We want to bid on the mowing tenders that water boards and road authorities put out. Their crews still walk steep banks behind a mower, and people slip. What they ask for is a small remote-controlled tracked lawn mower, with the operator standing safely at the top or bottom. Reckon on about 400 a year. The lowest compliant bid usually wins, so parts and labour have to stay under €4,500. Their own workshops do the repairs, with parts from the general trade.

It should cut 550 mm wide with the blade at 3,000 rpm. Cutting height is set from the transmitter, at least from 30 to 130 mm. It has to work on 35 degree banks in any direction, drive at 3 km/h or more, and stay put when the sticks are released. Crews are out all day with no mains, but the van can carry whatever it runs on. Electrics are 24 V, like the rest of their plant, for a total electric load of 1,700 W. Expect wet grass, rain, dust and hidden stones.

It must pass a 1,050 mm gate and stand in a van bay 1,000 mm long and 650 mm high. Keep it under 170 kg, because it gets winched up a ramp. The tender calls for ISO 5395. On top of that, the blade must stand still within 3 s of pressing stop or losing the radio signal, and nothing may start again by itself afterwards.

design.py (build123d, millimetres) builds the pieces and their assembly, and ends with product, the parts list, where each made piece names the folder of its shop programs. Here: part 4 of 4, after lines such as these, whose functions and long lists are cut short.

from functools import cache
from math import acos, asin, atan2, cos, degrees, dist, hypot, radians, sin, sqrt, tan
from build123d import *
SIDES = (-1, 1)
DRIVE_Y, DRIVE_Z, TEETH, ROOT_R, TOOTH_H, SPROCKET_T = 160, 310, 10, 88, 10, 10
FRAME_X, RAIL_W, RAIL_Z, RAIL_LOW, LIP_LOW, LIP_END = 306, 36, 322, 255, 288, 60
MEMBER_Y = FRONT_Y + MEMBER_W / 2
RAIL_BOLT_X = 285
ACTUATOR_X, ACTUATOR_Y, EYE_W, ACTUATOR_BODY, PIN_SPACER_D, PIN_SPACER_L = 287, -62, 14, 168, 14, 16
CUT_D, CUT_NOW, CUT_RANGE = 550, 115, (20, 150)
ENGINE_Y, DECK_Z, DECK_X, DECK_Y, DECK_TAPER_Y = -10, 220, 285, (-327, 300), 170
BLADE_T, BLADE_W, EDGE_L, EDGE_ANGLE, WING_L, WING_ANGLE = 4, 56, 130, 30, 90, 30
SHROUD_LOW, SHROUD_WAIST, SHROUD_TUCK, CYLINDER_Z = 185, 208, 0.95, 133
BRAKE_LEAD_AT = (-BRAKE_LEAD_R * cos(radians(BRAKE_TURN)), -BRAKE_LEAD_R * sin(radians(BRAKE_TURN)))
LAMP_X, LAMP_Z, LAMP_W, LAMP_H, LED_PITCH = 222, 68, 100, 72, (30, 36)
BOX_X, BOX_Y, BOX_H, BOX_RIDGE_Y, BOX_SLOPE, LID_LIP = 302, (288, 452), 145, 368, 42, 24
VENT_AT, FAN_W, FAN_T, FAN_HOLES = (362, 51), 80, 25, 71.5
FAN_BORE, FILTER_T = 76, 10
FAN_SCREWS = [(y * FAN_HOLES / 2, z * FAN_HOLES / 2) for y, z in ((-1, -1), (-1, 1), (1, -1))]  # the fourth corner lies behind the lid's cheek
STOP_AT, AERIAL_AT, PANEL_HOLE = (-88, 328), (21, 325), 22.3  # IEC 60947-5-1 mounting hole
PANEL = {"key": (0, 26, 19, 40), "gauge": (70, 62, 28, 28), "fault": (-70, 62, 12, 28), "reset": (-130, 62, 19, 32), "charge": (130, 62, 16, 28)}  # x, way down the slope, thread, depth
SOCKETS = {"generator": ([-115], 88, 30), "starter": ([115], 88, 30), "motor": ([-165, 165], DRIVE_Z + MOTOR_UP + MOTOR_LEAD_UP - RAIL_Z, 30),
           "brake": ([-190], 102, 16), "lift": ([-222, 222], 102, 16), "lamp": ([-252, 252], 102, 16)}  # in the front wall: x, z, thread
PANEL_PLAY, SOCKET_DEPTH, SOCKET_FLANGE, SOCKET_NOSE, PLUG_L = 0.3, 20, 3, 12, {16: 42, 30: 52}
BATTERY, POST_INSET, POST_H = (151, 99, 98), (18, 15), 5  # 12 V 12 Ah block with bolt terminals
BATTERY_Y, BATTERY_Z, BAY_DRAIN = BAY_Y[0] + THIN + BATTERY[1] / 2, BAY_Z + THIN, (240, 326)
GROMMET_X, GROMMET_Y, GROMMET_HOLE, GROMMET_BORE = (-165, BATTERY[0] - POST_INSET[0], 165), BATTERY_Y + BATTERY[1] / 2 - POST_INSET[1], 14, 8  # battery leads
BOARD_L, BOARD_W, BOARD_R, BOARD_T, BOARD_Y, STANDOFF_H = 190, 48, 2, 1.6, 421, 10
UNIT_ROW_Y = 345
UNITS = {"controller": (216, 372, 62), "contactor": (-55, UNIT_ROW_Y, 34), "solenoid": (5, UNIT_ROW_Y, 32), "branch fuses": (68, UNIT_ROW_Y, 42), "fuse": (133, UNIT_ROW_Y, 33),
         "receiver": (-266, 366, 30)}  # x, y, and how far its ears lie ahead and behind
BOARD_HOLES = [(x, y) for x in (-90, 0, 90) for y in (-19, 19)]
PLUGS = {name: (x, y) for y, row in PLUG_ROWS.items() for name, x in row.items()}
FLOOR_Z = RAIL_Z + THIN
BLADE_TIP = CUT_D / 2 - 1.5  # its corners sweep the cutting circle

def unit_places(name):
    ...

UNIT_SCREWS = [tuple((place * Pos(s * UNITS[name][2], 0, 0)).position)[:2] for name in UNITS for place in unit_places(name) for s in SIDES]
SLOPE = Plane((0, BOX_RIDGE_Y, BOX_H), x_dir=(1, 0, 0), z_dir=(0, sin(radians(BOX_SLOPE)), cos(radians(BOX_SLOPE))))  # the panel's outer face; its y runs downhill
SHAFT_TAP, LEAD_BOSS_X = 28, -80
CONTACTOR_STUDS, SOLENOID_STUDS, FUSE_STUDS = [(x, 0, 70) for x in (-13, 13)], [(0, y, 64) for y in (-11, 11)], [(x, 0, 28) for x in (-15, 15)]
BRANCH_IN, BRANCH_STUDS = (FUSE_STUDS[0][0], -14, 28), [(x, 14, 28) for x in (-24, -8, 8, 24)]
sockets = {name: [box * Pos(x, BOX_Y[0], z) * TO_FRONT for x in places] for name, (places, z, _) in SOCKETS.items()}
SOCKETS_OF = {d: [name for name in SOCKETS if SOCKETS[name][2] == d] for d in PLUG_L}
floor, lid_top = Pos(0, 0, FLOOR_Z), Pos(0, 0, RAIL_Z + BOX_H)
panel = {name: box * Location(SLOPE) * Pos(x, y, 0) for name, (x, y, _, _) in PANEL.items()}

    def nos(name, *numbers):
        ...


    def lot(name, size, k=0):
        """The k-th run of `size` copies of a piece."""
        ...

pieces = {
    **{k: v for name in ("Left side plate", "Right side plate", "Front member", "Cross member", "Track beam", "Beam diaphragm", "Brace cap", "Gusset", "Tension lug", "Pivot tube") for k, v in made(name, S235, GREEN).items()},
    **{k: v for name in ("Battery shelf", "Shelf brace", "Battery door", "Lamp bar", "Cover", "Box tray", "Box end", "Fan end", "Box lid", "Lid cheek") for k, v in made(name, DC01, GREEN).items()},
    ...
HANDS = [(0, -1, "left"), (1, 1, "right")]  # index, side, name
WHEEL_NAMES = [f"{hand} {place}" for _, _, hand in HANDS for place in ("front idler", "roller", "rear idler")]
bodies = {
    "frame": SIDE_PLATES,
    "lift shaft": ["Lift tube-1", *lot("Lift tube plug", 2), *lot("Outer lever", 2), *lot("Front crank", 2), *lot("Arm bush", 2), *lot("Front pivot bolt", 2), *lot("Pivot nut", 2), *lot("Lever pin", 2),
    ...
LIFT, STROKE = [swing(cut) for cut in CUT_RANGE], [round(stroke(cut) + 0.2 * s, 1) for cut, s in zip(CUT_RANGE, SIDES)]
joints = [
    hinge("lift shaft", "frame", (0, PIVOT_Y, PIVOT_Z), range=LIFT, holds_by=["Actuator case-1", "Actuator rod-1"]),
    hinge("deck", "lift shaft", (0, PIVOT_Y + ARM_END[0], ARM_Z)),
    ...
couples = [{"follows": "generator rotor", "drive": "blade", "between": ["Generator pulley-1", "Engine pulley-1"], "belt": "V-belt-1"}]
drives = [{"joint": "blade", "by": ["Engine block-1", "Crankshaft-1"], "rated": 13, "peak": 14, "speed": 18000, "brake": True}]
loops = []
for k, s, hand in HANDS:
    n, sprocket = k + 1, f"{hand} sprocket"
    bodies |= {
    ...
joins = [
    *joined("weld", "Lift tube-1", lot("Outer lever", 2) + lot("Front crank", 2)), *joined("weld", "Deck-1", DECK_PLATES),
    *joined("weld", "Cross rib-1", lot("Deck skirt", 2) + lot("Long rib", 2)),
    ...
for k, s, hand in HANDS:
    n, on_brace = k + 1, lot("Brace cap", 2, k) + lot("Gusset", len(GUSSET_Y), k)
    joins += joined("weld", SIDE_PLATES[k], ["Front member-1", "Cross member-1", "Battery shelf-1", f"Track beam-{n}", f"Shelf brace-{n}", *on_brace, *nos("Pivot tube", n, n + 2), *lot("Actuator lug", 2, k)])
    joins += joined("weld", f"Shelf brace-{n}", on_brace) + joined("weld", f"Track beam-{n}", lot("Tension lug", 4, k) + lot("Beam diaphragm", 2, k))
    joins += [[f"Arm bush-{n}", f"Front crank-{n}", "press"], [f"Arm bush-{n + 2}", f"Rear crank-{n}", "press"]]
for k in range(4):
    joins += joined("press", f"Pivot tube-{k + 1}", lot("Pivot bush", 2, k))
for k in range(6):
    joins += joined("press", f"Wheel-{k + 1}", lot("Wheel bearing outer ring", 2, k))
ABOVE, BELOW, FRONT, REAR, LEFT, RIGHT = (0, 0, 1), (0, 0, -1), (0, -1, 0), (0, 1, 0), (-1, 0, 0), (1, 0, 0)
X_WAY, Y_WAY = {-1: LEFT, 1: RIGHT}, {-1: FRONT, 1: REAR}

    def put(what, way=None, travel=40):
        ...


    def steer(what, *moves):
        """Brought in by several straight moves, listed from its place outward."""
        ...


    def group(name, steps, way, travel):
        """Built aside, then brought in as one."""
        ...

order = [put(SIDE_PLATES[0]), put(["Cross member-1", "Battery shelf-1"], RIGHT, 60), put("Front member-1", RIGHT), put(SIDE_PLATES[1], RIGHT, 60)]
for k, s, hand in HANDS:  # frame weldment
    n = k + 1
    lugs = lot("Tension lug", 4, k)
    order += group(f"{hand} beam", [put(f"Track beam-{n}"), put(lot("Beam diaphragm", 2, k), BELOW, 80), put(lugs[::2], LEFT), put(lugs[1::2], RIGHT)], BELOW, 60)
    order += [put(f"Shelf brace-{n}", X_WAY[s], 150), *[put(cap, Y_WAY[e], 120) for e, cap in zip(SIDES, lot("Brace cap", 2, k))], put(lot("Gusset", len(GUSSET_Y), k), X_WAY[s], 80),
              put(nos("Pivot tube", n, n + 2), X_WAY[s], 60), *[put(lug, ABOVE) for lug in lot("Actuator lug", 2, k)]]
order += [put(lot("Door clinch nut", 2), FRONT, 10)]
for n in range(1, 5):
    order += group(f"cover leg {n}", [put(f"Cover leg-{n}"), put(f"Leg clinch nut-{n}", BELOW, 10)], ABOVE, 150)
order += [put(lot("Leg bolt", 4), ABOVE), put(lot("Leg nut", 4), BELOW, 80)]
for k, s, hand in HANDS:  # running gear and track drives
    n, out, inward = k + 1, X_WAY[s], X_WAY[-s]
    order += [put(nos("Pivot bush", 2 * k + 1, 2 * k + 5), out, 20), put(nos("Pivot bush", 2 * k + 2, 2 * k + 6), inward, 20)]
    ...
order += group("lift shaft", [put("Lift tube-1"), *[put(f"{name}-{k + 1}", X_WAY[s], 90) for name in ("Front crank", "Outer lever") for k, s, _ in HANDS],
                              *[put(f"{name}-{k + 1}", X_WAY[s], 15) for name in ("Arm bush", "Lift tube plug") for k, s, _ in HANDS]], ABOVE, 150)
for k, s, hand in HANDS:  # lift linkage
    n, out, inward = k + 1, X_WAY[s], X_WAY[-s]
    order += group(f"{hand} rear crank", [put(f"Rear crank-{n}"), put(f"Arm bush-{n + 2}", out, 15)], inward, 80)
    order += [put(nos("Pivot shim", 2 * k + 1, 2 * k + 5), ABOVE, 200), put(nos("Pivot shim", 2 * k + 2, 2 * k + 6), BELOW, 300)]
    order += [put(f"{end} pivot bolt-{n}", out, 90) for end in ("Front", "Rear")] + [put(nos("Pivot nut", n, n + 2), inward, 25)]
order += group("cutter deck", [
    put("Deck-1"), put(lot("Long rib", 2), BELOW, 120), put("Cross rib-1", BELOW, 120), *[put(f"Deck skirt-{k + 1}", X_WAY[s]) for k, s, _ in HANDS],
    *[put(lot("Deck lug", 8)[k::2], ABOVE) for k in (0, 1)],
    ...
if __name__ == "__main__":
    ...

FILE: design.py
    for k, s, hand in HANDS:  # deck pins, actuators and tie rods
        n, out, inward = k + 1, X_WAY[s], X_WAY[-s]
        order += [put(nos("Deck pin", n, n + 2), inward, 37), put(nos("Deck pin nut", n, n + 2), out, 20),
                  steer([f"Actuator {part}-{n}" for part in ("case", "motor", "wiper", "rod")], (0, 5, 20), (0, 10, 15), (0, 0, 100)),
                  put(f"Actuator pin-{n}", inward, 42), put(f"Actuator pin nut-{n}", out, 20),
                  {"group": f"{hand} tie rod", "steps": [put(f"Tie rod-{n}"), *[put(f"{name}-{n + 2 * j}", Y_WAY[e]) for name in ("Tie rod nut", "Clevis") for j, e in enumerate(SIDES)]]},
                  steer(f"@{hand} tie rod", (0, 0, 25), (0, 40, 0), (0, 0, 100)), put(lot("Pin spacer", 2, k), FRONT),
                  put(f"Lever pin-{n}", inward, 85), put(f"Lever pin nut-{n}", out, 20), put(f"Clevis pin-{n}", out, 37), put(f"Clevis pin nut-{n}", inward, 20)]
    order += [*group("bumper", [put("Bumper-1"), put(lot("Bumper plug", 2) + lot("Bumper spacer", 4), REAR, 25)], FRONT, 150), put(lot("Bumper bolt", 4), FRONT), put(lot("Bumper nut", 4), REAR, 15),
              *[put([f"Lamp {part}-{n}" for part in ("body", "reflector", "lens")], ABOVE, 120) for n in (1, 2)], put(lot("Lamp bolt", 2), BELOW, 25),
              put("Lamp bar-1", ABOVE, 130), put(lot("Lamp bar bolt", 2), ABOVE), put(lot("Lamp bar nut", 2), BELOW, 20)]
    copies_of = lambda part, names: [copy for name in names for copy in lot(f"{name.capitalize()} {part}", len(sockets[name]))]
    socket_nuts = [copy for size, d in (("Small", 16), ("Large", 30)) for copy in lot(f"{size} socket nut", len(copies_of("socket", SOCKETS_OF[d])))]
    order += group("electrical box", [  # wired and tried on the bench
        put("Box tray-1"), put("Box end-1", LEFT), put("Fan end-1", RIGHT), put(lot("Lid clinch nut", 2), RIGHT, 10), put(lot("Lid clinch nut", 2, 1), LEFT, 10),
        put(lot("Unit clinch nut", len(UNIT_SCREWS)) + lot("Board standoff", len(BOARD_HOLES)), BELOW, 15), put(lot("Grommet", len(GROMMET_X)), ABOVE, 150),
        put([*lot("Track controller", 2), "Contactor-1", "Starter solenoid-1", "Branch fuse box-1", "Main fuse-1", "Receiver-1", "Control board-1"], ABOVE, 150),
        put(lot("Unit screw, nylon patch", len(UNIT_SCREWS)) + lot("Board screw, thread lock", len(BOARD_HOLES)), ABOVE, 150),
        put(copies_of("socket", SOCKETS), FRONT), steer(socket_nuts, (0, 20, 0), (0, 0, 100))], ABOVE, 160)
    on_panel = ("Main switch", "Reset button", "Charging socket", "Fault lamp")
    order += [
        put(lot("Box bolt", 4), ABOVE, 170), put(nos("Box nut", 1, 3), BELOW, 320), steer(nos("Box nut", 2, 4), (0, 0, -70), (0, 120, 0)),
        *[steer([f"Filter frame-{k + 1}", f"Filter mat-{k + 1}"], (-12 * s, 0, 0), (0, 0, 150)) for k, s, _ in HANDS], put("Fan-1", ABOVE, 150),
        put(lot("Fan screw", len(FAN_SCREWS)), RIGHT, 50), steer(lot("Fan nut", len(FAN_SCREWS)), (-12, 0, 0), (0, 0, 150)),
        *[steer(f"Lamp plug-{k + 1}", (0, -15, 0), (-40 * s, 0, 0), (0, 0, 200)) for k, s, _ in HANDS],
        steer(copies_of("plug", [name for name in SOCKETS if name != "lamp"]), (0, -15, 0), (0, 0, 200)),
        *group("batteries", [put("Battery strap-1"), put(lot("Strap clinch nut", 2), ABOVE, 10), put("Battery pad-1", BELOW, 110), put("Battery-1", REAR, 80), put("Battery-2", REAR, 80)], REAR, 150),
        put(lot("Strap screw, thread lock", 2), BELOW, 20),
        *group("door", [put("Battery door-1"), put("Door pad-1", FRONT)], REAR, 50), put(lot("Door screw, thread lock", 2), REAR),
        *group("lid", [put("Box lid-1"), put("Lid cheek-1", LEFT), put("Lid cheek-2", RIGHT), put("Lid gasket-1", BELOW, 110),
                       put(["Emergency stop switch-1", "Emergency stop button-1"], ABOVE, 50), put("Aerial-1", ABOVE), put(["Stop switch nut-1", "Aerial nut-1"], BELOW),
                       put(["Battery gauge-1", *[f"{name}-1" for name in on_panel]], tuple(SLOPE.z_dir), 45), put(["Gauge nut-1", *[f"{name} nut-1" for name in on_panel]], tuple(-SLOPE.z_dir), 45)], ABOVE, 100),
        put(lot("Lid screw, thread lock", 2), LEFT), put(lot("Lid screw, thread lock", 2, 1), RIGHT), put("Cover-1", ABOVE, 100), put(lot("Cover screw, thread lock", 4), ABOVE),
    ]

    # Rails
    #   Battery, 24 V (22 to 28.9), 125 A, 16 mm2: two 12 V blocks in series, through the main fuse, to the contactor and the branch fuses.
    #   Branches: the 28 V 54 A generator, 70 A and 10 mm2; the starter (100 A for 5 s), 70 A and 10 mm2; the charging socket, 10 A and 2.5 mm2; the board, 10 A and 1.25 mm2, the most that its JST VH contacts take.
    #   Drive, 24 V, 2 x 39 A and 2 x 78 A at peak, 16 mm2: from the battery rail through the 200 A contactor.
    #   Control, 24 V, 6 A: from its branch through the board's fuse and the key switch.
    #   Safe, 24 V, 2 A: from the control rail through the stop button and a relay that holds itself, to the coils of starter solenoid, lift relays and flywheel brake, and to a timer relay on the board.
    #     The timer relay feeds the contactor's coil from the control rail and lets go 1.5 s after the safe rail, so that the controllers can first ramp the tracks down at 0.1 g.
    #     After a stop the safe rail stays dead until the reset button is pressed. The microcontroller reads it, commands zero speed, to which the controllers ramp the tracks, drops every other output, and then waits for the sticks at neutral and a new start.
    #   Logic, 5 V, 0.5 A: from the board's step-down module, to the microcontroller and the receiver.
    #   Return: each controller's minus stud has its own 16 mm2 lead to the battery; generator, starter, board and charging socket return to those studs.
    # Loads and inputs; no two headers on the board are alike, and each socket in the box's wall takes only its own kind of plug
    #   Track motors with Hall encoders and brakes: one 80 A controller each, by the motor sockets and a hybrid cable of 3 x 6 mm2 and 7 x 0.34; commanded from the tracks header.
    #   Lift actuators, 2 x 1.2 A: the board's reversing relays, by the lifts header and the lift sockets. Their limit switches lie in series inside them.
    #   Starter motor: the solenoid in the box, by the starter socket, so that its leads are dead except in starting. The coils of solenoid and contactor: the coils header.
    #   Lamps, 2 x 0.75 A: the lamps header and the lamp sockets. Stop button, reset button, gauge and fault lamp: the panel header. Fan, receiver and key switch: the headers of their names.
    # Leads are tied to the rails and the engine, and those of lid and batteries have 250 to spare so that these come out; ties, lugs, boots and this slack aren't drawn
    def run(body, d, *corners):
        """Straight runs on one body, joined by bends of 3.3 diameters' radius."""
        points = [Vector(c) for c in corners]
        ways = [(b - a).normalized() for a, b in zip(points, points[1:])]
        through = [(points[0], ways[0])]
        for corner, before, after in zip(points[1:], ways, ways[1:]):
            short = 3.3 * d * tan(radians(before.get_angle(after) / 2))
            through += [(corner - before * short, before), (corner + after * short, after)]
        return [[body, list(p), list(way)] for p, way in (*through, (points[-1], ways[-1]))]

    def cable(d, colour, *corners, then=(), on=None):
        """A run on the frame and, after a free loop, one `on` a moving body."""
        return {"d": d, "finish": f"{colour} rubber", "through": (run("frame", d, *corners) if corners else []) + (run(on, d, *then) if then else [])}

    def header(name, rise, along=0):
        """From a header on the board straight up to that height."""
        x, y = PLUGS[name]
        return (x + along, BOARD_Y + y, RAIL_Z + STANDOFF_H + BOARD_T), (x + along, BOARD_Y + y, rise)

    def on_unit(name, *points):
        return [tuple((floor * unit_places(name)[0] * Pos(point)).position) for point in points]

    def over(point, z):
        return (*point[:2], z)

    def socket_rear(name, y, k=0, pole=0):
        """From y inside the box straight into a socket."""
        places, z, _ = SOCKETS[name]
        return (places[k] + pole, y, RAIL_Z + z), (places[k] + pole, BOX_Y[0] + SOCKET_DEPTH, RAIL_Z + z)

    def plug_grip(name, y, k=0, pole=0):
        """From a plug straight forward to y."""
        places, z, d = SOCKETS[name]
        return (places[k] + pole, BOX_Y[0] - SOCKET_FLANGE - PLUG_L[d], RAIL_Z + z), (places[k] + pole, y, RAIL_Z + z)

    def terminals(name, aside=0):
        """From below to the terminals at the back of a unit in the sloping panel."""
        _, _, d, depth = PANEL[name]
        return [tuple((panel[name] * Pos(aside, y, 4 - depth)).position) for y in (d / 2 + 16, d / 2 - 1)]

    HEAVY, MEDIUM, LIGHT, FINE, POLE = 8, 6.5, 3.5, 2.8, 5  # over the insulation of 16, 10, 2.5 and 1.25 mm2; half the way between two poles
    POST_Z, CONTROLLER_Z = BATTERY_Z + BATTERY[2] + POST_H - 1, FLOOR_Z + 42
    MINUS, LINK_A, LINK_B, PLUS = ((x, GROMMET_Y, POST_Z) for x in (-GROMMET_X[1], -POST_INSET[0], POST_INSET[0], GROMMET_X[1]))
    (FUSE_OUT, FUSE_IN), (LIVE, SWITCHED), (STARTER_IN, STARTER_OUT) = on_unit("fuse", *FUSE_STUDS), on_unit("contactor", *CONTACTOR_STUDS), on_unit("solenoid", *SOLENOID_STUDS)
    BRANCHES, TO_GENERATOR, TO_STARTER, TO_CHARGER, TO_BOARD = on_unit("branch fuses", BRANCH_IN, *BRANCH_STUDS)
    HEAVY_Z, MEDIUM_Z = LIVE[2], RAIL_Z + SOCKETS["starter"][1]  # the levels at which these leads cross the box
    FEED, RETURN = ({s: (s * 226, y, CONTROLLER_Z) for s in SIDES} for y in (378, GROMMET_Y))  # the controllers' studs
    RECEIVER_X = UNITS["receiver"][0]
    cables = [
        # battery rail and its branches
        cable(HEAVY, "black", LINK_A, LINK_B),
        cable(HEAVY, "red", PLUS, over(PLUS, FUSE_IN[2]), FUSE_IN),
        cable(HEAVY, "black", MINUS, (GROMMET_X[0], GROMMET_Y, POST_Z), (GROMMET_X[0], GROMMET_Y, HEAVY_Z), over(RETURN[-1], HEAVY_Z), RETURN[-1]),
        cable(HEAVY, "black", MINUS, over(MINUS, 290), (100, 372, 290), (GROMMET_X[2], GROMMET_Y, 290), (GROMMET_X[2], GROMMET_Y, HEAVY_Z), over(RETURN[1], HEAVY_Z), RETURN[1]),
        cable(HEAVY, "red", FUSE_OUT, BRANCHES),
        cable(HEAVY, "red", FUSE_OUT, over(FUSE_OUT, HEAVY_Z), (70, 310, HEAVY_Z), (0, 310, HEAVY_Z), LIVE),
        cable(MEDIUM, "red", TO_GENERATOR, over(TO_GENERATOR, MEDIUM_Z), (-40, 335, MEDIUM_Z), *socket_rear("generator", 335, pole=POLE)),
        cable(MEDIUM, "red", TO_STARTER, over(TO_STARTER, STARTER_IN[2]), STARTER_IN),
        cable(MEDIUM, "red", STARTER_OUT, over(STARTER_OUT, MEDIUM_Z), *socket_rear("starter", UNIT_ROW_Y, pole=-POLE)),
        cable(FINE, "red", *header("supply", 360, -2), (58, 385, 360), TO_BOARD),
        cable(FINE, "black", *header("supply", 380, 2), (226, 438, 380), over(RETURN[1], 380), RETURN[1]),
        cable(LIGHT, "red", TO_CHARGER, over(TO_CHARGER, 365), (112, 412, 365), *terminals("charge", -2)),
        cable(LIGHT, "black", RETURN[1], (205, 415, 380), (160, 415, 380), *terminals("charge", 2)),
        # coils, receiver, fan and panel
        cable(3, "black", *header("coils", 352, 1), (UNITS["contactor"][0], 390, 352), (UNITS["contactor"][0], UNIT_ROW_Y + 24, 352)),
        cable(3, "black", *header("coils", 352, 6), (UNITS["solenoid"][0], 390, 352), (UNITS["solenoid"][0], UNIT_ROW_Y + 21, 352)),
        cable(3, "black", *header("coils", 367, -5), (-150, 372, 367), (-190, 366, 380), (-190, 366, 424), *socket_rear("brake", 330)),
        cable(3, "black", *header("receiver", 356), (15, 446, 356), (-240, 446, 356), (RECEIVER_X, 385, 356), (RECEIVER_X, 385, FLOOR_Z + 16)),
        cable(2, "black", (RECEIVER_X, 360, FLOOR_Z + 16), (RECEIVER_X, 360, 444), (-60, 354, 444), (*AERIAL_AT, 444), (*AERIAL_AT, RAIL_Z + BOX_H - 12)),
        cable(3, "red", *header("fan", 350), (110, 427, 350), (170, 427, 350), (180, 427, 372), (255, 427, 372), (BOX_X - FILTER_T - FAN_T, 385, 400)),
        cable(4, "red", *header("panel", 378, 3), (-45, 400, 402), (-45, 385, 434), (STOP_AT[0], 365, 434), (STOP_AT[0], STOP_AT[1] + 11, 434)),
        cable(3, "black", *header("panel", 362, -8), (-120, 428, 374), *terminals("reset")),
        cable(2.5, "black", *header("panel", 372, -3), (-60, 424, 380), *terminals("fault")),
        cable(2.5, "black", *header("panel", 364, 8), (60, 428, 368), *terminals("gauge")),
        cable(4, "red", *header("key", 380), (10, 410, 390), *terminals("key")),
        # oil level switch
        cable(2.5, "white", then=((-106, -45, 372), (-160, -45, 385), (-185, -45, 365), (-165, -45, 335), (-78, -45, 290)), on="deck"),
        cable(2.5, "blue", then=((-103, -55, 372), (-150, -55, 368), (-170, -55, 345), (-73, -55, 280)), on="deck"),
    ]
    for k, s, hand in HANDS:
        at = lambda x, y, z: (s * x, y, z)
        lift_x, lamp_x, channel = SOCKETS["lift"][0][1], SOCKETS["lamp"][0][1], RAIL_BOLT_X + 4
        lead_z, motor_z = (RAIL_Z + SOCKETS[name][1] for name in ("lift", "motor"))
        cables += [
            cable(HEAVY, "red", SWITCHED, over(FEED[s], HEAVY_Z), FEED[s]),
            cable(MEDIUM, "black", RETURN[s], over(RETURN[s], MEDIUM_Z), *socket_rear(("generator", "starter")[k], 345, pole=s * POLE)),
            cable(3, "black", *header("tracks", 386, 4 * s), at(206, 420, 386), at(206, 420, CONTROLLER_Z)),
            *[cable(4.5, "black", at(206, y, CONTROLLER_Z), at(206, y, motor_z), *socket_rear("motor", y, k, s * pole)) for y, pole in ((326, 9), (334, 3), (342, -3), (350, -9))],  # phases; Hall and brake wires
            cable(14, "black", *plug_grip("motor", DRIVE_Y, k), at(FRAME_X + LEAD_BOSS_X, DRIVE_Y, motor_z)),
            cable(4, "black", *header("lifts", 378, 4 * s), at(145, 384, 378), at(lift_x, 362, 378), at(lift_x, 362, lead_z), socket_rear("lift", 0, k)[1]),
            cable(4, "black", *header("lamps", 372, 3 * s), at(150, 388, 372), at(lamp_x, 352, 372), at(lamp_x, 352, lead_z), socket_rear("lamp", 0, k)[1]),
            cable(4.5, "black", *plug_grip("lift", 90, k), at(262, 40, 410), then=(at(ACTUATOR_X, ACTUATOR_Y, 395), at(ACTUATOR_X, ACTUATOR_Y - 24, 395)), on=f"{hand} actuator"),
            cable(4.5, "black", *plug_grip("lamp", 212, k), at(lamp_x, 272, 345), at(lamp_x, 272, 290), at(channel, 272, 290), at(channel, 78, 290), at(channel, 50, 311),
                  at(channel, -290, 311), at(295, -322, 278), at(LAMP_X, -322, 278), at(LAMP_X, -322, 368), at(LAMP_X, MEMBER_Y + 16, 368)),
        ]
    # To the deck: each lead hangs free from its plug to the deck, and is over 60 longer than the lowest cut needs. Only its loop is drawn as moving
    for pole, colour in ((POLE, "red"), (-POLE, "black")):
        to_generator, to_starter = plug_grip("generator", 200, pole=pole), plug_grip("starter", 200, pole=-pole)
        cables += [
            cable(MEDIUM, colour, *to_generator, over(to_generator[1], 320), then=((pole - 90, 135, 305), (pole - 90, 135, 350), (pole - 53, 232, 350), (pole - 53, 232, DECK_Z + 86)), on="deck"),
            cable(MEDIUM, colour, *to_starter, over(to_starter[1], 320), then=((155 - pole, 125, 295), (155 - pole, 125, 345 - pole), (155 - pole, 38, 345 - pole), (126, 38, 345 - pole)), on="deck"),
        ]
    to_brake, brake = plug_grip("brake", 130), (BRAKE_LEAD_AT[0], ENGINE_Y + BRAKE_LEAD_AT[1], DECK_Z + SHROUD_LOW)
    cables.append(cable(5, "black", *to_brake, over(to_brake[1], 325), then=((-190, 65, 335), (-190, 65, 385), (-185, 15, 385), (-140, -30, 330), over(brake, 330), brake), on="deck"))

    product = {
        "name": "Remote-controlled tracked lawn mower",
        "yearly": 400,
        "pieces": pieces, "bodies": bodies, "joins": joins, "joints": joints, "loops": loops, "couples": couples, "drives": drives, "cables": cables, "order": order,
        # It runs on its tracks, and these wheels roll on the tracks' inner faces, 30 above the floor
        "rolls": {"along": list(FRONT), "wheels": [[WHEEL_NAMES[k], f"Wheel-{k + 1}"] for k in (2, 5)], "driven_by": WHEEL_NAMES[2]},
        "tools": [{"on": "Blade-1", "at": [BLADE_TIP - 10, ENGINE_Y, CUT_NOW + BLADE_T / 2], "payload_kg": 0}],
        "show": [
            {"light": True, "seconds": 0.4},
            {"move": {"lift shaft": LIFT[0], "blade": 1080}, "seconds": 1.8},
            {"move": {"left sprocket": 360, "right sprocket": 360, "blade": 2880}, "seconds": 2.2, "steady": True},
            {"move": {"lift shaft": LIFT[1], "blade": 3960}, "seconds": 1.8},
        ],
        "spec": {"size": [930, 860, 580 - CUT_RANGE[1] + CUT_NOW], "grams": 153500, "volts": 24, "watts": 1700, "use": "vehicle, outdoor", "rpm": 3000},
    }
